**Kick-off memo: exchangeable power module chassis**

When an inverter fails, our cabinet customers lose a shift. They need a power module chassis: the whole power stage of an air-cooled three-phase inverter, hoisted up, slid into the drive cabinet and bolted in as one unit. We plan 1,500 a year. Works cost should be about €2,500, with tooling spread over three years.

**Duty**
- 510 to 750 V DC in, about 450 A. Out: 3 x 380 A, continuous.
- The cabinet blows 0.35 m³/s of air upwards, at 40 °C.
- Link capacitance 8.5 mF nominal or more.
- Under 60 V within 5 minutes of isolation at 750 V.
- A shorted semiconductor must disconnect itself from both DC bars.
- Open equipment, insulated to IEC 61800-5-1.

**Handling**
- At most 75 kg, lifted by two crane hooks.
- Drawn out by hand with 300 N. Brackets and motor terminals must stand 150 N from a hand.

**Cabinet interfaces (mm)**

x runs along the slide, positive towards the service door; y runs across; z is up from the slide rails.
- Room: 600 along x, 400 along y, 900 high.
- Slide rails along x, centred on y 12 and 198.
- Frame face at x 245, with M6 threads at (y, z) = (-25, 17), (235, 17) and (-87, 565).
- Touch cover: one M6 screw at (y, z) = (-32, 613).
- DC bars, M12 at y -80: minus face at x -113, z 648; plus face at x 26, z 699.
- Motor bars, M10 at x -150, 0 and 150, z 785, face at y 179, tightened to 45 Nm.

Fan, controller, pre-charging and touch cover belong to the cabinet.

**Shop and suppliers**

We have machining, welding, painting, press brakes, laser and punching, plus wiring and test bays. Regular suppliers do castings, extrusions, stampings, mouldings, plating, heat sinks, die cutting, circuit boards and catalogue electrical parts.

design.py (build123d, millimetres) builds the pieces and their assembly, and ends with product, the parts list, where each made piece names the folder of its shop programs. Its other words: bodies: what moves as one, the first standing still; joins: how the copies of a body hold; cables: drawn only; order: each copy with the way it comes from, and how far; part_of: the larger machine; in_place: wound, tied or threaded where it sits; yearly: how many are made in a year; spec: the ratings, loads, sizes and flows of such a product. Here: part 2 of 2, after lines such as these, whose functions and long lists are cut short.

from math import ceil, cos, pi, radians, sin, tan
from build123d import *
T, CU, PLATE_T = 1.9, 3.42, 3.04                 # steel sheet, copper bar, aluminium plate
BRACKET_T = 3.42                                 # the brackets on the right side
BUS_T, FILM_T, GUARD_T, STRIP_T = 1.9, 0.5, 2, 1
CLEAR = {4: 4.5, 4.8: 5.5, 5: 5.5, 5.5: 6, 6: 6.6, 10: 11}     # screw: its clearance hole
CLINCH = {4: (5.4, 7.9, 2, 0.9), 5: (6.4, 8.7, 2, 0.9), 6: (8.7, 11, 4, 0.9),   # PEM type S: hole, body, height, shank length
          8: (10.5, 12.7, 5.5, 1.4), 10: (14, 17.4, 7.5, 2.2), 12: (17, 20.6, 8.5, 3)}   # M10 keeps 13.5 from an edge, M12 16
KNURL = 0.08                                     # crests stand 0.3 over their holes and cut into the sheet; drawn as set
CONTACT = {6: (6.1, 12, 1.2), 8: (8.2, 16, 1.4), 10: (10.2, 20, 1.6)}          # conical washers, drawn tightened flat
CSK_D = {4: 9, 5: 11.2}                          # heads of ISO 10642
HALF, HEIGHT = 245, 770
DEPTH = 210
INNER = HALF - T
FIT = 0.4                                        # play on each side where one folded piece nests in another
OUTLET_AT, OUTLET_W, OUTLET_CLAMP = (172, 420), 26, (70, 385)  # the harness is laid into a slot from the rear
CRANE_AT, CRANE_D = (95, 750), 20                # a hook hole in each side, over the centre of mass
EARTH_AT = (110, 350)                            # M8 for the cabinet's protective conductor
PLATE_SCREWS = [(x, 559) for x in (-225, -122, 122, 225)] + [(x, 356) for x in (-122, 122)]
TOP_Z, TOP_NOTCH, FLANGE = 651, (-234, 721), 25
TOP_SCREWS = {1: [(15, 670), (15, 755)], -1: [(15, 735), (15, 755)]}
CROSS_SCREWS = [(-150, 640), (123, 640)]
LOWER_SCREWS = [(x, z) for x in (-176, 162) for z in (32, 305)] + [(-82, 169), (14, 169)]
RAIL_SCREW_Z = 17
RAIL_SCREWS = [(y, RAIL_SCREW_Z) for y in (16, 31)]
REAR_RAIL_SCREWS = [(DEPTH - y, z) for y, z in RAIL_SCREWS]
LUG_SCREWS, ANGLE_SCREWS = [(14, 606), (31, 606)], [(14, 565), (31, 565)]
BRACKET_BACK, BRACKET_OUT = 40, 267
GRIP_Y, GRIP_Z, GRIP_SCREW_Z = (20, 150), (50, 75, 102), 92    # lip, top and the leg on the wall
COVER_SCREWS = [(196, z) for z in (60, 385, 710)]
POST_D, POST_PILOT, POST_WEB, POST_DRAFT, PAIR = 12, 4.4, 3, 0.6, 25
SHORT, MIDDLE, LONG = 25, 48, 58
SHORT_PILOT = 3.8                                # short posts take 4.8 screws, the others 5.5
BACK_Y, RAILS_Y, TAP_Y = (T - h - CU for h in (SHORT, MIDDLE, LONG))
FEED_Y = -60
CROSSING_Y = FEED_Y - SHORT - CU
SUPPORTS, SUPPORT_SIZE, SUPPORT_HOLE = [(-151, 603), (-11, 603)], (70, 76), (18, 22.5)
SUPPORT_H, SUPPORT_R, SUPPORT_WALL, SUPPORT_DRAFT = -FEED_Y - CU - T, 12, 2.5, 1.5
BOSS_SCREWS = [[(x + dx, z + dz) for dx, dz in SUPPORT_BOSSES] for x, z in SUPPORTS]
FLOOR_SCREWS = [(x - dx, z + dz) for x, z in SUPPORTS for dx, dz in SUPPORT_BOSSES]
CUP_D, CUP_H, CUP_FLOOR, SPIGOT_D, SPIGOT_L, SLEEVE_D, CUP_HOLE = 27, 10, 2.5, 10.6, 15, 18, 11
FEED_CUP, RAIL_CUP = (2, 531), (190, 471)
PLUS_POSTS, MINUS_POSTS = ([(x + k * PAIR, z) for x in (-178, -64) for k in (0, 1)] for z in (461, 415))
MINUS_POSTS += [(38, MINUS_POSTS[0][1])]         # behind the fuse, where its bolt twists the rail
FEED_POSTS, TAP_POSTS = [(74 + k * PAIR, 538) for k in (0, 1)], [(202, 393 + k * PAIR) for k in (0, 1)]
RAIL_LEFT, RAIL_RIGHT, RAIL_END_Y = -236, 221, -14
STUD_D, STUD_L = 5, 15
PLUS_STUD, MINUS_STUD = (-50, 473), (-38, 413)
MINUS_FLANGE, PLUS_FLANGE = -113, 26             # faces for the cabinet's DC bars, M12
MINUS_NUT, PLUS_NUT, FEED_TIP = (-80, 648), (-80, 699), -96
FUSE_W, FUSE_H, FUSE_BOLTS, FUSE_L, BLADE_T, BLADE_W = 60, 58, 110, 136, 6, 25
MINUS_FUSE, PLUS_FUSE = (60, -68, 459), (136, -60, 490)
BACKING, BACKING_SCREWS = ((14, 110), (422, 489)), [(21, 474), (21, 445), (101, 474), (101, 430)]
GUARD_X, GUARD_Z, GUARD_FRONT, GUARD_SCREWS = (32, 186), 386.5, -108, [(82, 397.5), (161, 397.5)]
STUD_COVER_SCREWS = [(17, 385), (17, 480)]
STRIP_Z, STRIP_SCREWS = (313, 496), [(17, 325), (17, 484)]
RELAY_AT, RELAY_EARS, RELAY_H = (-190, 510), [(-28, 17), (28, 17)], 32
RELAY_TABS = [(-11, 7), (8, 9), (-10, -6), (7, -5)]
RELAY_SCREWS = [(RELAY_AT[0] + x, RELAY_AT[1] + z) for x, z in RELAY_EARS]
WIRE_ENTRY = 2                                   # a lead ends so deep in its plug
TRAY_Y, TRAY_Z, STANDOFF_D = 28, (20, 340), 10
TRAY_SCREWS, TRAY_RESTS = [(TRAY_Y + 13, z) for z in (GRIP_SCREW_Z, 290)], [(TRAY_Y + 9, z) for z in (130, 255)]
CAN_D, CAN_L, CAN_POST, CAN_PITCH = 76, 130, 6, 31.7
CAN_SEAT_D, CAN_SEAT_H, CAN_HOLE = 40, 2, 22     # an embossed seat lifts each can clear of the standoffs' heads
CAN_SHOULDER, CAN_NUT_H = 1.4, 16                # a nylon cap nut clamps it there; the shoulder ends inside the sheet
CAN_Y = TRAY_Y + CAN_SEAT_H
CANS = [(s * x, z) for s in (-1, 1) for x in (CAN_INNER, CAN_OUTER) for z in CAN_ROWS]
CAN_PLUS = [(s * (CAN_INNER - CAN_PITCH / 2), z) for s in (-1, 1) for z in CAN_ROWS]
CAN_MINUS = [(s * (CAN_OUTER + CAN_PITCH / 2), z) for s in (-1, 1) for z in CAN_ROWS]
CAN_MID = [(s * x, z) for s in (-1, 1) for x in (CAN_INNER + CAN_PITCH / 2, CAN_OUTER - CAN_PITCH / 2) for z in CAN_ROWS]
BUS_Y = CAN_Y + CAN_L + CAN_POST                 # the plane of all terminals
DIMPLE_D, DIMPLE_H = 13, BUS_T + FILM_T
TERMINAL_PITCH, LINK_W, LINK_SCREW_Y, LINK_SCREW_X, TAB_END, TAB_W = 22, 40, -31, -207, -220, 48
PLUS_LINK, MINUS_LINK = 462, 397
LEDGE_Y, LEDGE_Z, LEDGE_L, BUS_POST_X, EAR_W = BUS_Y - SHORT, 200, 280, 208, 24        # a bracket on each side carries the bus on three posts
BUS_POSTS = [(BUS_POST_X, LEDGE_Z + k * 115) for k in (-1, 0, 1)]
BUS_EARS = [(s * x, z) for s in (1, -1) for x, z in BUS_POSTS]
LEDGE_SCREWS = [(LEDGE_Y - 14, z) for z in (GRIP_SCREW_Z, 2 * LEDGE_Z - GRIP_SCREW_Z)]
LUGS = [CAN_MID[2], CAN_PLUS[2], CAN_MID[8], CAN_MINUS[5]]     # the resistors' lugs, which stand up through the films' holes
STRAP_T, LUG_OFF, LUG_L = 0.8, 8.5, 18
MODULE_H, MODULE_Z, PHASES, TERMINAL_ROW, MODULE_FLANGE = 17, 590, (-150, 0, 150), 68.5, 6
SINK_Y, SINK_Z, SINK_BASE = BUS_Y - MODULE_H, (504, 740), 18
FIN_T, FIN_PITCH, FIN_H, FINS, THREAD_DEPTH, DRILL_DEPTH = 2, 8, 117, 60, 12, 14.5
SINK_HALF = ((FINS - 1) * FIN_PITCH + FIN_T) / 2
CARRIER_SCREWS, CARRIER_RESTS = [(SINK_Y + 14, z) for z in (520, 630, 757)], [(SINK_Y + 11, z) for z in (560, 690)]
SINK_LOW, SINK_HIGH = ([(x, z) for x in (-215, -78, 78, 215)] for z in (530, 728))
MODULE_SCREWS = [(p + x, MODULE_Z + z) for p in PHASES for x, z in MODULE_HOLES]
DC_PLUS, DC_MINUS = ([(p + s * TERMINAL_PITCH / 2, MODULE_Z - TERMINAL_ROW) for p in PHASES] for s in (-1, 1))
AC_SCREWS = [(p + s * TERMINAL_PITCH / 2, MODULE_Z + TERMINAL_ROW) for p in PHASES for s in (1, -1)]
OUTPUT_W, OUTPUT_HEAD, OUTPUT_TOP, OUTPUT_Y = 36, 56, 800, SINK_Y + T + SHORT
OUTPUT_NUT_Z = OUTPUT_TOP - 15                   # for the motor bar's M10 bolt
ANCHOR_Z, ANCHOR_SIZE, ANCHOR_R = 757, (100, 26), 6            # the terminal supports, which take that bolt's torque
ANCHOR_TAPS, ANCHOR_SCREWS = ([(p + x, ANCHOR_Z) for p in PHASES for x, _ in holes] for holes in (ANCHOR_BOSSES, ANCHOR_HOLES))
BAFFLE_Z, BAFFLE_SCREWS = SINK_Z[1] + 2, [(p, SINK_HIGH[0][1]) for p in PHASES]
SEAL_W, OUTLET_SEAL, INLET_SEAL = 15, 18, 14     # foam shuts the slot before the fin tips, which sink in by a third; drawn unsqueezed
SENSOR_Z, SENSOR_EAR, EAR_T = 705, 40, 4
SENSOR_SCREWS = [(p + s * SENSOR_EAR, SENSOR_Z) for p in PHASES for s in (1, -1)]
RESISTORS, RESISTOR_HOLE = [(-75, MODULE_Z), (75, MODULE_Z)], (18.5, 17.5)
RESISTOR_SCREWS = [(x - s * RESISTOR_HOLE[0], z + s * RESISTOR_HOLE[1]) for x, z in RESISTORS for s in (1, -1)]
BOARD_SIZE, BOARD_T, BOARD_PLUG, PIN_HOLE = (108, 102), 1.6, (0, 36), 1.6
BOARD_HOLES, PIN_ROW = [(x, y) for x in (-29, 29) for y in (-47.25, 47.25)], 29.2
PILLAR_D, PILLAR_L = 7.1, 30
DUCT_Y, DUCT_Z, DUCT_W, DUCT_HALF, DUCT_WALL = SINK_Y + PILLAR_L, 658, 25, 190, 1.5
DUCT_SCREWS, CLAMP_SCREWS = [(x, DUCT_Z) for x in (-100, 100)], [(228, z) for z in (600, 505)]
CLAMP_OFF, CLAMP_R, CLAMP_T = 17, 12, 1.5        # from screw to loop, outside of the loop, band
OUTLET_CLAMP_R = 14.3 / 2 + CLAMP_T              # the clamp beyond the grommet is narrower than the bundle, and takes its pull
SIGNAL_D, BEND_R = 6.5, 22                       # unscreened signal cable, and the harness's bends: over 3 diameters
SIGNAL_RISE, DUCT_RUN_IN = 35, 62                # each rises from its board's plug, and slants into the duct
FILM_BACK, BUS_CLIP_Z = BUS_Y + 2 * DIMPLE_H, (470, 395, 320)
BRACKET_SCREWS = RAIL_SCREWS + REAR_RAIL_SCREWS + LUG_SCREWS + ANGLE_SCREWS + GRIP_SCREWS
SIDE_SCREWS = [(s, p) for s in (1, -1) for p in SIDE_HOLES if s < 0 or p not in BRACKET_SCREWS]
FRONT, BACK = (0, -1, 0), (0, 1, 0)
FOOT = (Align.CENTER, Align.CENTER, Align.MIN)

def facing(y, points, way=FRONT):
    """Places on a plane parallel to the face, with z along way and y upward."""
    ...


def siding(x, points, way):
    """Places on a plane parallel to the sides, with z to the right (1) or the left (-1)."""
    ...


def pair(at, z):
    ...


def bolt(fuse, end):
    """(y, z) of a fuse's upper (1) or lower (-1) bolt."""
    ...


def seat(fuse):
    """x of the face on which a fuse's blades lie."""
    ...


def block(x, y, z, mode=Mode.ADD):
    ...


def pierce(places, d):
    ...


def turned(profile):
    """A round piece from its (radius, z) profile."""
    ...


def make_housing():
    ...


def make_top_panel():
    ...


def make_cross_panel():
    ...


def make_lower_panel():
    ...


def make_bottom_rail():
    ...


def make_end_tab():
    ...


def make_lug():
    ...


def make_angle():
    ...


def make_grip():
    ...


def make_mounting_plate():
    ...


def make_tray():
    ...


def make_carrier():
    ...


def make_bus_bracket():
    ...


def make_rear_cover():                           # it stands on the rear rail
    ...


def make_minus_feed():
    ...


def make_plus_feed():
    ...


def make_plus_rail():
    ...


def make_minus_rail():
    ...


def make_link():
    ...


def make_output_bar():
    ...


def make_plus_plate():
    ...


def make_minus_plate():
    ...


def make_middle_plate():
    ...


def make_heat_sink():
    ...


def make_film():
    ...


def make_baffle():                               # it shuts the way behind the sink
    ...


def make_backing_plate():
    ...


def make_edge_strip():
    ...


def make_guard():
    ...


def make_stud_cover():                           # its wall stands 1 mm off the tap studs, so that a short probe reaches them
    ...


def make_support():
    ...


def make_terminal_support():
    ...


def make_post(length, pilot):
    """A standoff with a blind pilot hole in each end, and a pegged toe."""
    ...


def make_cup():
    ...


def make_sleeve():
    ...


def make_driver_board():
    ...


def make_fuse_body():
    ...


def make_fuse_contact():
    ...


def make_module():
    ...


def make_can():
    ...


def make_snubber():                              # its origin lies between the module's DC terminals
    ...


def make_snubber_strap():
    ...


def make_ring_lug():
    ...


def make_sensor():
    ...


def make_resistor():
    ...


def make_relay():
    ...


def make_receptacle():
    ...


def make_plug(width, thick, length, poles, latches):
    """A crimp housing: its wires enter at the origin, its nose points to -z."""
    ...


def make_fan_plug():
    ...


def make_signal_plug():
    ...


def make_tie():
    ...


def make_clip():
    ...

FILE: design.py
def make_duct():
    with BuildPart() as duct:
        inside = DUCT_W / 2 - DUCT_WALL
        Box(2 * DUCT_HALF, DUCT_W, DUCT_W, align=FOOT)
        block((-DUCT_HALF, DUCT_HALF), (-inside, inside), (DUCT_WALL, DUCT_W - DUCT_WALL), Mode.SUBTRACT)
        block((-DUCT_HALF, DUCT_HALF), (-6, 6), (DUCT_WALL, DUCT_W), Mode.SUBTRACT)
        with Locations((0, 0, 5)), GridLocations(DUCT_W, 0, 15, 1):
            Box(9, DUCT_W, DUCT_W, align=FOOT, mode=Mode.SUBTRACT)
        with Locations(*[(-x - 1.5 * DUCT_W, -DUCT_W / 2, 5) for x in PHASES[:2]]):    # a finger is snapped out for each signal cable
            Box(DUCT_W, DUCT_W, DUCT_W, align=FOOT, mode=Mode.SUBTRACT)
        pierce([(x, 0) for x, _ in DUCT_SCREWS], CLEAR[5])
    return duct.part


def make_clamp(r):
    with BuildPart() as clamp:
        block((-6, CLAMP_OFF), (-6, 6), (0, 2 * CLAMP_T))
        Hole(CLEAR[5] / 2)
        with Locations(Location((CLAMP_OFF, 0, r), (90, 0, 0))):
            Cylinder(r, 12)
            Cylinder(r - CLAMP_T, 12, mode=Mode.SUBTRACT)
    return clamp.part


def make_grommet():                              # the rear cover's flange shuts it in
    with BuildPart() as grommet:
        r, end = OUTLET_W / 2, DEPTH - FLANGE - OUTLET_AT[0]
        block((-r, end), (-r, r), (-T, 0))
        for z in ((0, 2), (-T - 2, -T)):
            block((-r - 3, end), (-r - 3, r + 3), z)
        Cylinder(CLAMP_R - CLAMP_T, 10, mode=Mode.SUBTRACT)
    return grommet.part


def make_seal(thick):
    with BuildPart() as seal:
        Box(2 * SINK_HALF - FIN_T, SEAL_W, thick, align=FOOT)
    return seal.part


# ---- Fasteners
def make_screw(d, length, head_d, head_h):
    """A round head with a socket."""
    head = turned([(0, -length), (d / 2, -length), (d / 2, 0), (head_d / 2, 0), (head_d / 2, head_h, 0.75 * min(head_h, head_d / 3)), (0, head_h)])
    return socketed(head, d, head_h)


def make_sunk_screw(d, length):
    r = CSK_D[d] / 2 - 0.02
    return socketed(turned([(0, -length), (d / 2, -length), (d / 2, d / 2 - r), (r, 0), (0, 0)]), d, 0)


def socketed(blank, d, top):
    with BuildPart() as screw:
        add(blank)
        with BuildSketch(Plane.XY.offset(top)):
            RegularPolygon(0.3 * d, 6, major_radius=False)
        extrude(amount=-0.4 * d, mode=Mode.SUBTRACT)
    return screw.part


def make_nut(d, flats, height):
    with BuildPart() as nut:
        with BuildSketch():
            RegularPolygon(flats / 2, 6, major_radius=False)
            Circle(d / 2, mode=Mode.SUBTRACT)
        extrude(amount=height)
    return nut.part


def make_can_nut():
    with BuildPart() as nut:
        r = CAN_HOLE / 2 - 0.5
        add(turned([(6, -CAN_SHOULDER), (r, -CAN_SHOULDER), (r, 0), (15, 0), (15, 4), (6, 4)]))
        add(make_nut(12, 19, CAN_NUT_H))
        with Locations((0, 0, CAN_NUT_H)):
            Cylinder(9, 2, align=FOOT)
    return nut.part


def make_bolt(d, length, flats, head_h):
    with BuildPart() as screw:
        with BuildSketch():
            RegularPolygon(flats / 2, 6, major_radius=False)
        extrude(amount=head_h)
        Cylinder(d / 2, length, align=(Align.CENTER, Align.CENTER, Align.MAX))
    return screw.part


def make_washer(bore, d, t):
    return turned([(bore / 2, 0), (d / 2, 0), (d / 2, t), (bore / 2, t)])


def make_clinch_nut(d):
    hole, body, h, grip = CLINCH[d]
    shank = hole + KNURL * (d > 6)
    return turned([(d / 2, -grip), (shank / 2, -grip), (shank / 2, 0), (body / 2, 0), (body / 2, h), (d / 2, h)])


def make_stud():
    r, knurl, head = STUD_D / 2, (STUD_D + KNURL) / 2, 3.5
    return turned([(0, -0.6), (head, -0.6), (head, 0), (knurl, 0), (knurl, CU), (r, CU), (r, STUD_L), (0, STUD_L)])


def make_standoff():                             # pressed in from behind, so that its head takes the pull
    r, knurl, head = STANDOFF_D / 2 - 0.1, (STANDOFF_D + KNURL) / 2, STANDOFF_D / 2 + 1.5
    return turned([(0, -0.6), (head, -0.6), (head, 0), (knurl, 0), (knurl, T), (r, T), (r, TRAY_Y), (3.9, TRAY_Y), (2.5, TRAY_Y - 1.4),
                   (2.5, TRAY_Y - 14), (0, TRAY_Y - 14)])


# ---- Where the loose plugs hang: place, and lean about y
FAN_PLUG, COIL_PLUG, SIGNAL_PLUG = ((64, -18, 90), 30), ((196, -16, 106), -20), ((248, -15, 189), 0)
SENSOR_PLUGS = [((214, -44, 284), 50), ((203, -27, 288), 55), ((206, -27, 258), 55)]
CLIPS = [(11, 303), (11, 252)]
RELAY_CLIPS = [(-130, 450), (-130, 385)]         # take the pull of the hanging leads
BUS_CLIPS = [(x, z) for x, _ in RESISTORS for z in BUS_CLIP_Z]     # hold the resistors' leads
RELAY_TOP = T - RELAY_H
TABS = [(RELAY_AT[0] + x, RELAY_AT[1] + z) for x, z in RELAY_TABS]
LOOPS = [[(x, RELAY_TOP - 17, z), (x + dx, -56, z + dz), (-170, -44 - 2.4 * k, 497)]
         for k, ((x, z), (dx, dz)) in enumerate(zip(TABS, ((-8, -10), (-6, 12), (-1, -9), (-7, 8))))]


def hung(plug):
    return Location(plug[0], (0, plug[1], 0))


def sweep_of(*points):
    """A hanging lead, as points 12 apart on a smooth curve."""
    curve = Spline(*points)
    steps = round(curve.length / 12)
    return [tuple(curve @ (k / steps)) for k in range(steps + 1)]


def tied(path, z):
    """The place of a cable tie, at the point of path that is nearest to height z."""
    k = min(range(1, len(path) - 1), key=lambda n: abs(path[n][2] - z))
    return Plane(path[k], z_dir=Vector(path[k - 1]) - Vector(path[k + 1])).location


TWIST = sweep_of((48, -12, 340), (66, -12, 290), (71, -12, 232), (79, -12, 200), (73, -12, 160), (70, -14, 115))
DROP = sweep_of((212, -8, 342), (224, -8, 322), (226, -8, 296), (210, -9, 226), (197, -12, 182), (193, -15, 130))
EARTH = sweep_of((HALF + 5, 11, 330), (HALF + 5, 11, 230), (251, 9, 137), (257, 10, 88), (253, 10, 63), (254, 12, 36))


if __name__ == "__main__":
    film, link, output_bar, support, board = make_film(), make_link(), make_output_bar(), make_support(), make_driver_board()
    short_post, post, long_post = make_post(SHORT, SHORT_PILOT), make_post(MIDDLE, POST_PILOT), make_post(LONG, POST_PILOT)
    cup, sleeve = make_cup(), make_sleeve()
    fuse, contact, module, can, sensor, resistor = make_fuse_body(), make_fuse_contact(), make_module(), make_can(), make_sensor(), make_resistor()
    receptacle, sensor_plug, tie, standoff = make_receptacle(), make_plug(22, 13, 36, 3, False), make_tie(), make_standoff()
    m4, m5, m5_long = make_screw(4, 12, 7.6, 2.2), make_screw(5, 10, 9.5, 2.75), make_screw(5, 16, 9.5, 2.75)
    m5_short, m6, m6_long, cap_screw = make_screw(5, 8, 9.5, 2.75), make_screw(6, 12, 10.5, 3.3), make_screw(6, 40, 10.5, 3.3), make_screw(5, 10, 8.5, 5)
    tapping, tapping_short, nylon = make_screw(5.5, 16, 10.4, 4.5), make_screw(4.8, 13, 9.1, 4), make_screw(4, 6, 8, 2.4)
    sunk4, sunk5, fuse_bolt, can_nut = make_sunk_screw(4, 8), make_sunk_screw(5, 12), make_bolt(10, 25, 16, 6.4), make_can_nut()
    washer5, wide5, wide6 = make_washer(5.3, 10, 1), make_washer(5.3, 15, 1.2), make_washer(6.4, 18, 1.6)
    contact6, contact8, contact10 = (make_washer(*sizes) for sizes in CONTACT.values())
    on6, on8, on10 = (Pos(Z=sizes[2]) for sizes in CONTACT.values())
    nut4, nut5, nut6, nut8, nut10, nut12 = map(make_clinch_nut, CLINCH)
    stud, clip, clamp, pillar = make_stud(), make_clip(), make_clamp(CLAMP_R), make_washer(5, PILLAR_D, PILLAR_L)

    rail, end_tab, bus_bracket, terminal_support = make_bottom_rail(), make_end_tab(), make_bus_bracket(), make_terminal_support()
    snubber, strap, ring_lug = make_snubber(), make_snubber_strap(), make_ring_lug()
    board_screw, baffle_screw = make_screw(2.5, 10, 4.8, 2.1), make_screw(5, 12, 9.5, 2.75)
    fuses, links, plate_back, carrier_back = (MINUS_FUSE, PLUS_FUSE), (PLUS_LINK, MINUS_LINK), T + PLATE_T, SINK_Y + T
    modules = facing(SINK_Y, [(x, MODULE_Z) for x in PHASES], BACK)
    cups = facing(CROSSING_Y, [FEED_CUP]) + facing(BACK_Y, [RAIL_CUP])
    blades = [at for f in fuses for at in siding(seat(f), [bolt(f, 1), bolt(f, -1)], 1)]
    link_ends, link_feet = ([p for z in links for p in pair(at, z)] for at in (LINK_SCREW_Y, LINK_SCREW_X))

    bus_back, sides = BUS_Y + BUS_T, (Location(), Pos(Z=2 * LEDGE_Z) * Rot(Y=180))
    straps = facing(bus_back, [p for both in zip(DC_PLUS, DC_MINUS) for p in both], BACK)
    lugs, ears = facing(bus_back, LUGS, BACK), facing(bus_back, BUS_EARS, BACK)
    terminals = facing(bus_back, [p for p in CAN_PLUS + CAN_MID + CAN_MINUS + link_feet if p not in LUGS], BACK) + [at * Pos(Z=STRAP_T) for at in straps + lugs]
    bus_posts, bus_feet = ([side * at for side in sides for at in places] for places in (facing(LEDGE_Y, BUS_POSTS, BACK), facing(LEDGE_Y - T, BUS_POSTS)))
    floors = facing(-T - SUPPORT_WALL, FLOOR_SCREWS) + facing(carrier_back + SUPPORT_WALL, ANCHOR_SCREWS, BACK)
    clamps = facing(DUCT_Y, CLAMP_SCREWS, BACK) + [siding(HALF, [OUTLET_CLAMP], 1)[0] * Rot(Z=-90)]
    outputs, link_heads, earth = facing(BUS_Y + CU, AC_SCREWS, BACK), siding(RAIL_LEFT, link_ends, -1), siding(HALF, [EARTH_AT], 1)[0]
    assembly = Compound(children=[
        Location() * make_housing(),  # Housing-1
        Location() * make_top_panel(),  # Top panel-1
        Location() * make_cross_panel(),  # Cross panel-1
        Location() * make_lower_panel(),  # Lower panel-1
        Location() * rail,  # Bottom rail-1
        Pos(Y=DEPTH) * Rot(Z=180) * rail,  # Bottom rail-2
        Location() * end_tab,  # End tab-1
        Pos(0, DEPTH, 2 * RAIL_SCREW_Z) * Rot(X=180) * end_tab,  # End tab-2
        Location() * make_grip(),  # Grip-1
        Location() * make_lug(),  # Lug-1
        Location() * make_angle(),  # Angle-1
        Location() * make_mounting_plate(),  # Mounting plate-1
        Location() * make_tray(),  # Capacitor tray-1
        Location() * make_carrier(),  # Sink carrier-1
        *[side * bus_bracket for side in sides],  # Bus bracket
        Location() * make_baffle(),  # Air baffle-1
        facing(T, [(0, SINK_Z[1] - SEAL_W / 2)], BACK)[0] * make_seal(OUTLET_SEAL),  # Outlet seal-1
        facing(plate_back, [(0, SINK_Z[0] + SEAL_W / 2)], BACK)[0] * make_seal(INLET_SEAL),  # Inlet seal-1
        Location() * make_rear_cover(),  # Rear cover-1
        Location() * make_minus_feed(),  # Minus feed bar-1
        Location() * make_plus_feed(),  # Plus feed bar-1
        Location() * make_plus_rail(),  # Plus rail-1
        Location() * make_minus_rail(),  # Minus rail-1
        *[Pos(Z=z) * link for z in links],  # Link bar
        *[Pos(X=x) * output_bar for x in PHASES],  # Output bar
        Location() * make_plus_plate(),  # Plus plate-1
        Location() * make_minus_plate(),  # Minus plate-1
        Location() * make_middle_plate(),  # Middle plate-1
        *[Pos(Y=BUS_Y - FILM_T + k * DIMPLE_H) * film for k in range(3)],  # Bus film
        Location() * make_heat_sink(),  # Heat sink-1
        Location() * make_backing_plate(),  # Backing plate-1
        Location() * make_edge_strip(),  # Edge strip-1
        Location() * make_guard(),  # Guard-1
        Location() * make_stud_cover(),  # Stud cover-1
        *[at * support for at in facing(-T, SUPPORTS)],  # Bar support
        *[at * terminal_support for at in facing(carrier_back, [(x, ANCHOR_Z) for x in PHASES], BACK)],  # Terminal support
        *[at * post for at in facing(T, PLUS_POSTS + MINUS_POSTS)],  # Post
        *[at * long_post for at in facing(T, TAP_POSTS)],  # Long post
        *[at * short_post for at in facing(T, FEED_POSTS) + bus_posts],  # Short post
        *[at * cup for at in cups],  # Insulating cup
        *[at * Pos(Z=-CU - SHORT) * sleeve for at in cups],  # Insulating sleeve
        *[at * Pos(Z=MODULE_H) * board for at in modules],  # Driver board
        *[Pos(f) * fuse for f in fuses],  # Fuse
        *[Pos(f) * Rot(Y=a) * Pos(Z=FUSE_H / 2) * contact for f in fuses for a in (0, 180)],  # Fuse blade
        *[at * module for at in modules],  # IGBT module
        *[at * can for at in facing(CAN_Y, CANS, BACK)],  # Capacitor
        *[at * snubber for at in facing(bus_back, [(x, MODULE_Z - TERMINAL_ROW) for x in PHASES], BACK)],  # Snubber
        *[at * strap for at in straps],  # Snubber strap
        *[at * ring_lug for at in lugs],  # Ring lug
        *[at * sensor for at in facing(carrier_back, [(x, SENSOR_Z) for x in PHASES], BACK)],  # Current sensor
        *[at * resistor for at in facing(carrier_back, RESISTORS, BACK)],  # Balancing resistor
        facing(T, [RELAY_AT])[0] * make_relay(),  # Fan relay-1
        *[at * receptacle for at in facing(RELAY_TOP, TABS)],  # Receptacle
        hung(FAN_PLUG) * make_fan_plug(),  # Fan plug-1
        hung(COIL_PLUG) * make_plug(16, 8, 28, 2, True),  # Coil plug-1
        hung(SIGNAL_PLUG) * make_signal_plug(),  # Signal plug-1
        *[hung(at) * sensor_plug for at in SENSOR_PLUGS],  # Sensor plug
        *[tied(path, z) * tie for path, heights in ((TWIST, (290, 232, 178, 133)), (DROP, (325, 301, 182)), (EARTH, (88, 63))) for z in heights],  # Cable tie
        *[tied(loop, 0) * Pos(X=1) * tie for loop in LOOPS],  # Cable tie
        *[at * clip for at in siding(HALF, CLIPS, 1) + facing(T, RELAY_CLIPS) + facing(FILM_BACK, BUS_CLIPS, BACK)],  # Cable clip
        facing(DUCT_Y, [(0, DUCT_Z)], BACK)[0] * make_duct(),  # Wiring duct-1
        *[at * clamp for at in clamps[:2]],  # Harness clamp
        clamps[2] * make_clamp(OUTLET_CLAMP_R),  # Outlet clamp-1
        siding(HALF, [OUTLET_AT], 1)[0] * make_grommet(),  # Grommet-1
        *[at * pillar for at in facing(SINK_Y, DUCT_SCREWS + CLAMP_SCREWS, BACK)],  # Duct standoff
        *[at * m5 for at in facing(DUCT_Y + DUCT_WALL, DUCT_SCREWS, BACK) + [at * Pos(Z=2 * CLAMP_T) for at in clamps]],  # Duct screw
        *[at * m5 for at in facing(0, PLATE_SCREWS)],  # Plate screw
        *[siding(s * HALF, [p], s)[0] * m5_short for s, p in SIDE_SCREWS],  # Side screw
        *[at * m5 for at in siding(HALF + BRACKET_T, BRACKET_SCREWS, 1)],  # Bracket screw
        *[at * m5_short for s in (1, -1) for at in siding(s * (HALF + FIT + T), TOP_SCREWS[s], s)],  # Top screw
        *[at * wide5 for at in floors],  # Support washer
        *[at * Pos(Z=1.2) * m5 for at in floors],  # Support screw
        *[at * washer5 for at in facing(carrier_back + GUARD_T, BAFFLE_SCREWS, BACK)],  # Baffle washer
        *[at * baffle_screw for at in facing(carrier_back + GUARD_T + 1, BAFFLE_SCREWS, BACK)],  # Baffle screw
        *[at * m5 for at in facing(T - EAR_T, RELAY_SCREWS)],  # Relay screw
        *[at * sunk4 for at in facing(-T, CROSS_SCREWS)],  # Cross panel screw
        *[at * sunk5 for at in facing(-T, LOWER_SCREWS)],  # Lower panel screw
        *[at * standoff for at in facing(TRAY_Y, LOWER_SCREWS)],  # Standoff
        *[at * tapping for at in facing(plate_back, PLUS_POSTS + MINUS_POSTS + TAP_POSTS, BACK)],  # Post screw
        *[at * tapping for at in facing(RAILS_Y, PLUS_POSTS + MINUS_POSTS) + facing(TAP_Y, TAP_POSTS) + facing(FEED_Y, sum(BOSS_SCREWS, []))],  # Bar screw
        *[at * tapping for at in facing(OUTPUT_Y + CU, ANCHOR_TAPS, BACK)],  # Output bar screw
        *[at * washer5 for at in bus_feet + ears],  # Post washer
        *[at * tapping_short for at in facing(plate_back, FEED_POSTS, BACK) + [at * Pos(Z=1) for at in bus_feet]],  # Short post screw
        *[at * tapping_short for at in facing(BACK_Y, FEED_POSTS) + [at * Pos(Z=1) for at in ears]],  # Short bar screw
        *[at * Pos(Z=CUP_FLOOR) * wide6 for at in cups],  # Cup washer
        *[at * Pos(Z=CUP_FLOOR + 1.6) * m6_long for at in cups],  # Cup screw
        *[at * Pos(Z=BLADE_T) * contact10 for at in blades],  # Fuse washer
        *[at * Pos(Z=BLADE_T) * on10 * fuse_bolt for at in blades],  # Fuse bolt
        *[at * Pos(Z=-CU) * Rot(X=180) * nut10 for at in blades],  # Fuse nut
        *[at * nut12 for at in siding(MINUS_FLANGE - CU, [MINUS_NUT], -1) + siding(PLUS_FLANGE - CU, [PLUS_NUT], -1)],  # Feed nut
        *[at * nut10 for at in facing(OUTPUT_Y, [(x, OUTPUT_NUT_Z) for x in PHASES])],  # Output nut
        *[at * stud for at in siding(RAIL_RIGHT - CU, [PLUS_STUD, MINUS_STUD], 1)],  # Tap stud
        *[at * nut4 for at in facing(T, CROSS_SCREWS, BACK)],  # Housing nut
        *[at * nut5 for at in facing(plate_back, PLATE_SCREWS + GUARD_SCREWS + RELAY_SCREWS, BACK)],  # Plate nut
        *[at * nut5 for at in facing(SINK_Y, ANCHOR_SCREWS)],  # Carrier nut
        *[at * nut6 for at in facing(FEED_Y + CU, [FEED_CUP], BACK) + facing(plate_back, [RAIL_CUP], BACK)],  # Cup nut
        *[at * nut6 for at in siding(RAIL_LEFT + 2 * CU, link_ends, 1) + facing(BUS_Y - CU, link_feet)],  # Link nut
        *[at * contact6 for at in link_heads],  # Link washer
        *[at * on6 * m6 for at in link_heads],  # Link screw
        siding(INNER, [EARTH_AT], -1)[0] * nut8,  # Earth nut-1
        earth * contact8,  # Earth washer-1
        earth * on8 * make_bolt(8, 16, 13, 5.3),  # Earth bolt-1
        *[at * washer5 for at in facing(T - GUARD_T, GUARD_SCREWS) + siding(HALF + GUARD_T, STUD_COVER_SCREWS, 1)],  # Guard washer
        *[at * cap_screw for at in facing(T - GUARD_T - 1, GUARD_SCREWS) + siding(HALF + GUARD_T + 1, STUD_COVER_SCREWS, 1)],  # Guard screw
        *[at * nylon for at in facing(BACK_Y - GUARD_T, BACKING_SCREWS) + siding(-HALF - STRIP_T, STRIP_SCREWS, -1)],  # Nylon screw
        *[at * can_nut for at in facing(CAN_Y - T, CANS)],  # Capacitor nut
        *[at * contact6 for at in terminals],  # Terminal washer
        *[at * on6 * m6 for at in terminals],  # Terminal screw
        *[at * contact6 for at in outputs],  # Output washer
        *[at * on6 * m6 for at in outputs],  # Output screw
        *[at * m6 for at in facing(carrier_back, SINK_LOW + SINK_HIGH, BACK)],  # Sink screw
        *[at * m5_long for at in facing(SINK_Y + MODULE_FLANGE, MODULE_SCREWS, BACK)],  # Module screw
        *[at * m5_long for at in facing(carrier_back + EAR_T, SENSOR_SCREWS, BACK)],  # Sensor screw
        *[at * m4 for at in facing(carrier_back + EAR_T, RESISTOR_SCREWS, BACK)],  # Resistor screw
        *[at * Pos(x, y, MODULE_H + BOARD_T) * board_screw for at in modules for x, y in BOARD_HOLES],  # Board screw
    ])


def made(folder, material, finish):
    return {"folder": folder, "material": material, "finish": finish}


def unit(name, finish, material, grams, *threads):
    return {"bought": name, "finish": finish, "material": material, "grams": grams, "threads": list(threads)}


def thread(d, pitch, start, length, male=False):
    return {"male": male, "d": d, "pitch": pitch, "from": start, "to": (*start[:2], start[2] - length)}


def copies(name, last, first=1):
    return [f"{name}-{n}" for n in range(first, last + 1)]


def put(names, way, travel=60):
    return {"put": [names] if isinstance(names, str) else names, "from": way, "travel": travel}


def put_side_screws(points):
    """The screws through these holes of the right side, then of the left."""
    steps = [put([f"Side screw-{n}" for n, (s, p) in enumerate(SIDE_SCREWS, 1) if s == side and p in points], (side, 0, 0), 20) for side in (1, -1)]
    return [step for step in steps if step["put"]]


def clinch_nut(d, pitch, grams):
    _, _, h, grip = CLINCH[d]
    return unit(f"knurled self-clinching nut M{d}", ZINC, "steel", grams, thread(d, pitch, (0, 0, h), h + grip))


def cable(d, finish, points):
    """A cable through points. Three more numbers give a point's heading; else it heads from the one before to the one after."""
    ends = [Vector(p[:3]) for p in (points[0], *points, points[-1])]
    return {"d": d, "finish": finish, "through": [["frame", p[:3], p[3:] or (b - a).normalized()] for a, p, b in zip(ends, points, ends[2:])]}


def laid(*corners):
    """Straight runs with a bend at each corner, as points with their headings."""
    edges = FilletPolyline(*corners, radius=BEND_R).order_edges()
    marks = [(edge, t) for edge in edges for t in ((0, 0.5) if edge.length > BEND_R else (0,))]
    return [(*(edge @ t), *(edge % t)) for edge, t in marks + [(edges[-1], 1)]]


def shifted(points, dx=0, dy=0, dz=0):
    return [(x + dx, y + dy, z + dz) for x, y, z in points]


def entry(plug, dx):
    """The last two points of a wire into a hanging plug."""
    return [tuple((hung(plug) * Pos(dx, 0, z)).position) for z in (12, -WIRE_ENTRY)]

def relay_wire(k, run):
    """From a tab of the relay, down through the clips behind the rails and along their lower edge."""
    dx, dy, z = 1.2 - 2.4 * (k // 2), 2.4 * (k % 2) - 1.2, 355 - 2.4 * k
    held = [(x + dx, T - 5.5 + dy, at + dz) for x, at in RELAY_CLIPS for dz in (12, 0, -12)]
    start = [*LOOPS[k], (-133 + dx, -12 + dy, 484), *held, (-110, -9, z), (20, -9, z)]
    return cable(2.2, "black plastic", start + run)


def twisted(phase):
    """One wire of the twisted pair: a quarter turn from point to point."""
    return [(x + 1.3 * cos(phase + k * pi / 2), y + 1.3 * sin(phase + k * pi / 2), z) for k, (x, y, z) in enumerate(TWIST)]


def harness(level, a, b, r, angle):
    """The corners of one lead, a and b off the middle of the bundle: down from level through the clamps, out by the grommet, and forward.
    The outlet clamp draws the bundle round; there the lead lies r off its middle, at angle."""
    out, up = r * cos(radians(angle)), r * sin(radians(angle))
    (y, z), x, clamped = OUTLET_AT, CLAMP_SCREWS[0][0] - CLAMP_OFF + b, DUCT_Y + CLAMP_R + a
    return [(x, clamped, level), (x, clamped, CLAMP_SCREWS[1][1] - 12), (x, y + a, z + b), (HALF + BEND_R + 3 + a, y + a, z + b),
            *[(HALF + OUTLET_CLAMP_R + out, OUTLET_CLAMP[0] + dy, OUTLET_CLAMP[1] - CLAMP_OFF + up) for dy in (14, -12)]]

def signal_cable(k):
    """Two run along the duct; the last one goes from its board straight to the first clamp."""
    x, dx, z, a, b = PHASES[k], 7 * (k - 1), MODULE_Z + BOARD_PLUG[1], 2.5, SIGNAL_D * (1 - k)
    rise = [(x, BUS_Y + BOARD_T + dy, z) for dy in (0, SIGNAL_RISE)]
    gripped = SIGNAL_D / 2 / cos(radians(30)), 120 * (1 - k)
    run = [(x + DUCT_RUN_IN, DUCT_Y + CLAMP_R + a, DUCT_Z + b), *harness(DUCT_Z + b, a, b, *gripped)] if k < 2 else harness(z + 4, a, b, *gripped)
    drop = [(256 + dx / 2, 5 + dx, 335), (257 + dx / 2, -15 + dx, 300), (252 + dx, -15, 250)]
    return cable(SIGNAL_D, "#7d828c plastic", laid(*rise, *run, *drop, *entry(SIGNAL_PLUG, dx)))


def sensor_wire(k, n):
    x, dx, a, b = PHASES[k] + DUCT_W + 2.4 * (n - 1), 3 * (n - 1), -2.4, 2.2 * (3 * k + n - 4)
    y = DUCT_Y + CLAMP_R + a
    gripped = 4.8 if n == 1 else 6.3, -60 - 120 * k - 17 * (n - 1)     # in a valley between two signal cables
    start = [(x, y, z) for z in (SENSOR_Z - 11, DUCT_Z + DUCT_W / 2 + 4, DUCT_Z + DUCT_W / 2 - 2)]
    return cable(2.2, "black plastic", start + laid((x + 9, y, DUCT_Z + b), *harness(DUCT_Z + b, a, b, *gripped))
                 + [(253 + dx, 20, 360 - 3 * k), (248 + dx, -8 - 3 * k, 354), (231 + dx, -24 - 3 * k, 322)] + entry(SENSOR_PLUGS[k], dx))


def resistor_wire(k, end, lug):
    """From the upper (1) or lower (-1) tag of a resistor, through the clips on the bus, into its ring lug."""
    (x, z), y, barrel = RESISTORS[k], SINK_Y + T + 13, BUS_Y + BUS_T + LUG_L
    turn = [(x, y + 24, z + 25), (x + 1.5, y + 24, z - 60)] if end > 0 else []
    held = [(x + 1.5 * end, FILM_BACK + 5.5, at + dz) for at in BUS_CLIP_Z for dz in (12, -10)]
    drop = [(lug[0], barrel + dy, lug[1] + LUG_OFF + dz) for dy, dz in ((11, 12), (6, 0), (0, 0))]
    return cable(2.6, "black silicone", [(x, y, z + 44 * end), (x, y + 9, z + 49 * end), *turn, *held, *drop])


STEEL, BRACKET_STEEL, ZINC, NICKEL = "galvanised steel DX51D", "structural steel S355", "zinc steel", "nickel"
LEFT, RIGHT, UP, DOWN = (-1, 0, 0), (1, 0, 0), (0, 0, 1), (0, 0, -1)
SNUBBER_NAME = "IGBT snubber film capacitor 1 uF 1250 V, straps at 22 centres"
FUSE_NAME = "blade fuse 500 A 1000 V aR, DIN 43653 size 2, 110 centres"
PRESSED = {                                      # each bar, with the nuts and studs that are pressed into it, and from where
    "Minus feed bar-1": {"Fuse nut-1": LEFT, "Feed nut-1": LEFT},
    "Plus feed bar-1": {"Fuse nut-3": LEFT, "Feed nut-2": LEFT, "Cup nut-1": BACK},
    "Plus rail-1": {"Fuse nut-4": LEFT, "Tap stud-1": LEFT},
    "Minus rail-1": {"Fuse nut-2": LEFT, "Tap stud-2": LEFT},
    **{f"Link bar-{n + 1}": {f"Link nut-{2 * n + k}": RIGHT if k < 3 else FRONT for k in (1, 2, 5, 6)} for n in (0, 1)},
    **{f"Output bar-{n}": {f"Output nut-{n}": FRONT} for n in (1, 2, 3)},
}
PRESS_STEPS = [{"group": bar, "steps": [put(bar, FRONT), *[put(name, way, 18) for name, way in parts.items()]]} for bar, parts in PRESSED.items()]
product = {
    "name": "Inverter power block, 380 A",
    "yearly": 1500,
    "part_of": "drive cabinet",
    "pieces": {
        **{name: made(name.lower().replace(" ", "_"), STEEL, ZINC) for name in (
            "Housing", "Top panel", "Cross panel", "Lower panel", "Bottom rail", "Capacitor tray", "Sink carrier", "Bus bracket", "Rear cover")},
        **{name: made(name.lower().replace(" ", "_"), BRACKET_STEEL, ZINC) for name in ("End tab", "Lug", "Angle", "Grip")},
        **{name: made(name.lower().replace(" ", "_"), "copper", NICKEL) for name in (
            "Minus feed bar", "Plus feed bar", "Plus rail", "Minus rail", "Link bar", "Output bar", "Plus plate", "Minus plate", "Middle plate")},
        **{name: made(name.lower().replace(" ", "_"), "PBT-GF30 V0", "#8e2a26 plastic") for name in (
            "Post", "Long post", "Short post", "Insulating cup", "Insulating sleeve")},
        "Mounting plate": made("mounting_plate", "aluminium 5052-H32", "aluminium"),
        "Heat sink": made("heat_sink", "aluminium 6063-T6", "aluminium"),
        "Bar support": made("bar_support", "PA6-GF30 V0", "black plastic"),
        "Terminal support": made("terminal_support", "PA6-GF30 V0", "black plastic"),
        "Air baffle": made("air_baffle", "PC V0", "#e4e2d8 plastic"),
        "Bus film": made("bus_film", "PET", "white plastic"),
        "Backing plate": made("backing_plate", "PC V0", "#e4e2d8 plastic"),
        "Edge strip": made("edge_strip", "PC V0", "#e4e2d8 plastic"),
        "Guard": made("guard", "PC V0", "clear"),
        "Stud cover": made("stud_cover", "PC V0", "clear"),
        "Driver board": made("driver_board", "FR4", "green plastic"),
        "Fuse": unit(FUSE_NAME, "#ece9e2 plastic", "ceramic", 460),            # white ceramic; one unit with its two blades
        "Fuse blade": unit(FUSE_NAME, "silver", "copper", 110),
        "IGBT module": unit("IGBT half-bridge module 1200 V 900 A, EconoDUAL 3 case, with thermistor and pre-applied thermal paste", "black plastic", "PBT-GF30", 345,
                            *[thread(6, 1, (s * TERMINAL_PITCH / 2, e * TERMINAL_ROW, MODULE_H), 10) for s in (1, -1) for e in (1, -1)]),
        "Capacitor": unit("screw-terminal electrolytic capacitor 3300 uF 450 V, 76 x 130, M12 stud, sleeved, with insulating end disc", "black plastic", "aluminium", 850,
                          thread(12, 1.75, (0, 0, 0), 16, True), *[thread(6, 1, (s * CAN_PITCH / 2, 0, CAN_L + CAN_POST), 10) for s in (1, -1)]),
        "Snubber": unit(SNUBBER_NAME, "blue plastic", "PBT-GF30", 55),
        "Snubber strap": unit(SNUBBER_NAME, "silver", "copper", 3),
        "Ring lug": unit("ring lug M6, bent 90 degrees", "silver", "copper", 1.5),
        "Current sensor": unit("closed-loop Hall current sensor 600 A, window 40 x 32", "blue plastic", "PBT-GF30", 200),
        "Balancing resistor": unit("aluminium-housed wirewound resistor 3k9 5% 100 W", "gold", "aluminium", 115),   # gold-dyed anodising
        "Fan relay": unit("flange-mount relay, 24 V coil, 6.3 mm tabs", "black plastic", "PBT-GF30", 90),
        "Receptacle": unit("insulated flat receptacle 6.3", "#8c8c8c plastic", "PA6", 2),
        "Fan plug": unit("5-pole crimp plug", "#e4e2d8 plastic", "PA6", 6),
        "Coil plug": unit("2-pole latching crimp plug", "#e4e2d8 plastic", "PA6", 4),
        "Sensor plug": unit("3-pole crimp plug", "black plastic", "PA6", 8),
        "Signal plug": unit("26-pole high-density D-sub plug with metal hood", "nickel", "zinc", 45),
        "Cable tie": unit("cable tie 2.5", "white plastic", "PA6", 0.3),
        "Wiring duct": unit("slotted wiring duct 25 x 25 with retaining fingers, halogen-free", "grey plastic", "PC-ABS V0", 45),
        "Harness clamp": unit("nylon P-clip 21, for M5", "black plastic", "PA6", 3),
        "Outlet clamp": unit("nylon P-clip 14.3, for M5", "black plastic", "PA6", 2),
        "Grommet": unit("split slide-in cable grommet, bore 21", "black rubber", "rubber EPDM", 4),
        **{name: unit(f"self-adhesive soft EPDM foam strip {SEAL_W} x {thick}", "black rubber", "foam", grams)
           for name, thick, grams in (("Outlet seal", OUTLET_SEAL, 13), ("Inlet seal", INLET_SEAL, 10))},
        "Standoff": unit("knurled press-in blind standoff M5, 10 x 28, with head and countersunk mouth", ZINC, "steel", 15, thread(5, 0.8, (0, 0, TRAY_Y - 1.4), 12.6)),
        "Fuse nut": clinch_nut(10, 1.5, 10),
        "Output nut": clinch_nut(10, 1.5, 10),
        "Feed nut": clinch_nut(12, 1.75, 17),
        "Earth nut": clinch_nut(8, 1.25, 4),
        "Capacitor nut": unit("shouldered nylon cap nut M12 for stud capacitors", "white plastic", "PA6", 7, thread(12, 1.75, (0, 0, CAN_NUT_H), CAN_NUT_H + CAN_SHOULDER)),
        **{f"{name} washer": unit(f"conical contact washer NF E25-511 Z M{d}", ZINC, "steel", grams) for name, d, grams in (
            ("Terminal", 6, 0.8), ("Output", 6, 0.8), ("Link", 6, 0.8), ("Earth", 8, 1.6), ("Fuse", 10, 2.9))},
        "Tap stud": unit("knurled self-clinching stud M5 x 15", ZINC, "steel", 2.5, thread(STUD_D, 0.8, (0, 0, STUD_L), STUD_L - CU, True)),
        "Cable clip": unit("self-adhesive cable clip", "white plastic", "PA6", 1),
        "Support washer": unit("large washer ISO 7093 M5", ZINC, "steel", 1.5),
        "Cup washer": unit("large washer ISO 7093 M6", ZINC, "steel", 3),
        "Nylon screw": unit("nylon pan screw M4x6", "#d8d4c4 plastic", "PA6", 0.3, thread(4, 0.7, (0, 0, 0), 6, True)),
        # Machine screws in metal that have no contact washer carry a locking patch
        **{name: {"bought": size, "finish": ZINC} for size, names in {
            "ISO7380 M5x8": ("Side screw", "Top screw"), "ISO7380 M5x10": ("Plate screw", "Bracket screw", "Support screw", "Relay screw", "Duct screw"),
            "ISO7380 M5x12": ("Baffle screw",), f"STANDOFF M5x{PILLAR_L}": ("Duct standoff",),
            "ISO7380 M5x16": ("Module screw", "Sensor screw"), "ISO7380 M6x12": ("Link screw", "Terminal screw", "Output screw", "Sink screw"),
            "ISO4017 M8x16": ("Earth bolt",), "ISO7380 M6x40": ("Cup screw",), "ISO7380 M4x12": ("Resistor screw",),
            "TAPPING 2.5x10": ("Board screw",), "ISO4762 M5x10": ("Guard screw",), "ISO4017 M10x25": ("Fuse bolt",),
            "ISO10642 M4x8": ("Cross panel screw",), "ISO10642 M5x12": ("Lower panel screw",),
            "TAPPING 5.5x16": ("Post screw", "Bar screw", "Output bar screw"), "TAPPING 4.8x13": ("Short post screw", "Short bar screw"),
            "ISO7089 M5": ("Guard washer", "Post washer", "Baffle washer"),
            "CLINCH M4": ("Housing nut",), "CLINCH M5": ("Plate nut", "Carrier nut"), "CLINCH M6": ("Cup nut", "Link nut")}.items() for name in names},
    },
    "bodies": {"frame": ["Housing-1"]},
    "joins": [
        # Nuts, studs and standoffs are clinched: the sheet flows into a groove or knurl of the shank
        *[[name, host, "press"] for names, host in (
            (copies("Housing nut", 2) + ["Earth nut-1"], "Housing-1"), (copies("Plate nut", 10) + ["Cup nut-2"], "Mounting plate-1"),
            (copies("Carrier nut", 6) + copies("Duct standoff", 4), "Sink carrier-1"), (copies("Standoff", 6), "Capacitor tray-1"),
            *zip(PRESSED.values(), PRESSED)) for name in names],
        *[[f"Driver board-{n}", f"IGBT module-{n}", "solder"] for n in (1, 2, 3)],
        *[[name, host, "glue"] for names, host in (
            (copies("Cable clip", 2) + ["Outlet seal-1"], "Housing-1"), (copies("Cable clip", 4, 3) + ["Inlet seal-1"], "Mounting plate-1"),
            (copies("Cable clip", 10, 5), "Bus film-3")) for name in names],
        *[[name, "Fan relay-1", "press"] for name in copies("Receptacle", 4)],         # pushed on, and held by their springs
        *[[f"Bus film-{n}", f"{plate} plate-1", "glue"] for plate, films in (("Minus", (1, 2)), ("Middle", (1, 2)), ("Plus", (2, 3))) for n in films],
    ],
    "cables": [                                  # the earth bonds' lugs and the latching plugs on the boards are left out
        relay_wire(0, twisted(0) + entry(FAN_PLUG, -2)), relay_wire(1, twisted(pi) + entry(FAN_PLUG, 2)),
        *[relay_wire(k, [(190, -9, 355 - 2.4 * k)] + shifted(DROP, dx) + entry(COIL_PLUG, 2 * dx)) for k, dx in ((2, 1.3), (3, -1.3))],
        *[signal_cable(k) for k in range(3)],
        *[sensor_wire(k, n) for k in range(3) for n in range(3)],
        *[resistor_wire(n // 2, (-1, 1)[n % 2], lug) for n, lug in enumerate(LUGS)],
        *[cable(2.2, "black plastic", [(HALF + BRACKET_T + 2.7, *ANGLE_SCREWS[k]), *[(HALF + 1.2, 36 - dx, z) for z in (535, 460, 385)],
                                       *shifted(EARTH, dx), (HALF + BRACKET_T + 2.7, *RAIL_SCREWS[k])])
          for k, dx in ((0, 1.3), (1, -1.3))],                 # earth bonds from the angle to the end tab
    ],
    "order": [
        put("Housing-1", UP), put(copies("Housing nut", 2), BACK, 20), put("Earth nut-1", LEFT, 20),
        put("Outlet seal-1", BACK, 220), put(copies("Bottom rail", 2), DOWN), put([*copies("End tab", 2), "Lug-1", "Angle-1"], RIGHT),
        *put_side_screws(RAIL_SCREWS + REAR_RAIL_SCREWS), put(copies("Bracket screw", 8), RIGHT, 30),
        {"group": "plate", "steps": [
            put("Mounting plate-1", BACK), put(copies("Plate nut", 10) + ["Cup nut-2"], BACK, 20),
            put(copies("Post", 9) + copies("Long post", 2) + copies("Short post", 2) + copies("Cable clip", 4, 3), FRONT),
            put(copies("Post screw", 11) + copies("Short post screw", 2) + ["Inlet seal-1"], BACK, 30)]},
        put("@plate", BACK, 300), put(copies("Plate screw", 6), FRONT, 20),
        *PRESS_STEPS,
        {"group": "cooler", "steps": [
            put("Sink carrier-1", BACK), put(copies("Carrier nut", 6) + copies("Duct standoff", 4), FRONT, 40),
            put("Heat sink-1", FRONT), put(copies("Sink screw", 8), BACK, 70),
            put("Air baffle-1", BACK, 70), put(copies("Baffle washer", 3), BACK, 70), put(copies("Baffle screw", 3), BACK, 70),
            put(copies("Terminal support", 3), BACK), put(copies("Support washer", 10, 5), BACK, 70), put(copies("Support screw", 10, 5), BACK, 70),
            put(copies("IGBT module", 3) + copies("Current sensor", 3) + copies("Balancing resistor", 2), BACK),
            put(copies("Module screw", 12) + copies("Sensor screw", 6) + copies("Resistor screw", 4), BACK, 70),
            put(copies("Driver board", 3), BACK), put(copies("Board screw", 12), BACK, 30),
            # The output bars come from above; their cranks pass the baffle's slots at a slant
            *[{"put": [f"@Output bar-{n}"], "path": [(0, 0, 53), (0, 10.4, 17), (0, 0, 70)]} for n in (1, 2, 3)],
            put(copies("Output washer", 6), BACK, 50), put(copies("Output screw", 6) + copies("Output bar screw", 6), BACK, 50),
            put(["Wiring duct-1", *copies("Harness clamp", 2)], BACK), put(copies("Duct screw", 4), BACK, 40)]},
        put("@cooler", BACK, 220), *put_side_screws(CARRIER_SCREWS),
        {"group": "bank", "steps": [
            put("Capacitor tray-1", BACK), put(copies("Standoff", 6), BACK), put(copies("Capacitor", 12), BACK), put(copies("Capacitor nut", 12), FRONT, 40)]},
        put("@bank", BACK, 220), *put_side_screws(TRAY_SCREWS),
        *[{"group": f"ledge {n}", "steps": [
            put(f"Bus bracket-{n}", BACK), put(copies("Short post", 3 * n + 2, 3 * n), BACK),
            put(copies("Post washer", 3 * n, 3 * n - 2), FRONT, 30), put(copies("Short post screw", 3 * n + 2, 3 * n), FRONT, 40)]} for n in (1, 2)],
        put(["@ledge 1", "@ledge 2"], BACK, 110), *put_side_screws(LEDGE_SCREWS), put("Grip-1", RIGHT), put(copies("Bracket screw", 10, 9), RIGHT, 30),
        put(["Cross panel-1", "Top panel-1"], FRONT), put(copies("Cross panel screw", 2), FRONT, 20),
        put(copies("Top screw", 2), RIGHT, 20), put(copies("Top screw", 4, 3), LEFT, 20),
        put(copies("Bar support", 2) + ["Fan relay-1"], FRONT), put(copies("Support washer", 4), FRONT, 70),
        put(copies("Support screw", 4) + copies("Relay screw", 2), FRONT, 70), put(copies("Receptacle", 4), FRONT, 20),
        put("Insulating sleeve-2", FRONT), put(["@Plus rail-1", "@Minus rail-1", "@Plus feed bar-1"], FRONT, 100),
        put("Backing plate-1", FRONT), put(copies("Nylon screw", 4), FRONT, 20),
        put(copies("Bar screw", 11) + copies("Bar screw", 15, 14) + copies("Short bar screw", 2), FRONT, 30),
        put("Insulating sleeve-1", FRONT), put("@Minus feed bar-1", FRONT), put(copies("Bar screw", 13, 12), FRONT, 30),
        put(copies("Insulating cup", 2), FRONT), put(copies("Cup washer", 2), FRONT), put(copies("Cup screw", 2), FRONT),
        put(["@Link bar-1", "@Link bar-2"], BACK, 260), put(copies("Link washer", 4), LEFT, 20), put(copies("Link screw", 4), LEFT, 20),
        {"group": "bus", "steps": [put(names, BACK, 20) for names in ("Bus film-1", ["Minus plate-1", "Middle plate-1"], "Bus film-2", "Plus plate-1", "Bus film-3")]},
        put("@bus", BACK), *[put([f"Snubber-{n}", *copies("Snubber strap", 2 * n, 2 * n - 1)], BACK) for n in (1, 2, 3)],
        put(copies("Ring lug", 4) + copies("Cable clip", 10, 5), BACK),
        put(copies("Terminal washer", 34) + copies("Post washer", 12, 7), BACK),
        put(copies("Terminal screw", 34) + copies("Short bar screw", 8, 3), BACK),
        put("Lower panel-1", FRONT), put(copies("Lower panel screw", 6), FRONT, 20),
        put("Edge strip-1", LEFT, 30), put(copies("Nylon screw", 6, 5), LEFT, 20),
        put("Earth washer-1", RIGHT, 20), put("Earth bolt-1", RIGHT, 20),
        put("Grommet-1", BACK), put("Outlet clamp-1", RIGHT), put("Duct screw-5", RIGHT, 30),
        put("Rear cover-1", BACK), *put_side_screws(COVER_SCREWS),
        *[step for n in (1, 2) for step in (
            put([f"Fuse-{n}", *copies("Fuse blade", 2 * n, 2 * n - 1)], FRONT, 100),
            put(copies("Fuse washer", 2 * n, 2 * n - 1), RIGHT, 10), put(copies("Fuse bolt", 2 * n, 2 * n - 1), RIGHT, 28))],
        put("Guard-1", FRONT, 130), put(copies("Guard washer", 2), FRONT, 130), put(copies("Guard screw", 2), FRONT, 130),
        put("Stud cover-1", RIGHT), put(copies("Guard washer", 4, 3), RIGHT, 20), put(copies("Guard screw", 4, 3), RIGHT, 20),
        put(["Fan plug-1", "Coil plug-1", "Signal plug-1", *copies("Sensor plug", 3, 2)], FRONT), put("Sensor plug-1", FRONT),
        {"put": copies("Cable tie", 13), "in_place": "tied"}, put(copies("Cable clip", 2), RIGHT, 20),
    ],
    "spec": {"volts": 750, "ip": 0, "size": [None, None, OUTPUT_TOP], "grams": 63000,
             "loads": [{"on": name, "newtons": newtons, "way": way, "at": at} for name, newtons, way, at in (
                 ("Lug-1", 150, LEFT, (HALF + BRACKET_T, -66, 606)),                   # a hand on the lug
                 ("Output bar-2", 150, BACK, (0, OUTPUT_Y, OUTPUT_TOP - 5)),           # and on an output bar
                 ("Grip-1", 300, RIGHT, (BRACKET_OUT, CRANE_AT[0], GRIP_Z[0] + 8)))]},  # drawing the block out on dry rails
}
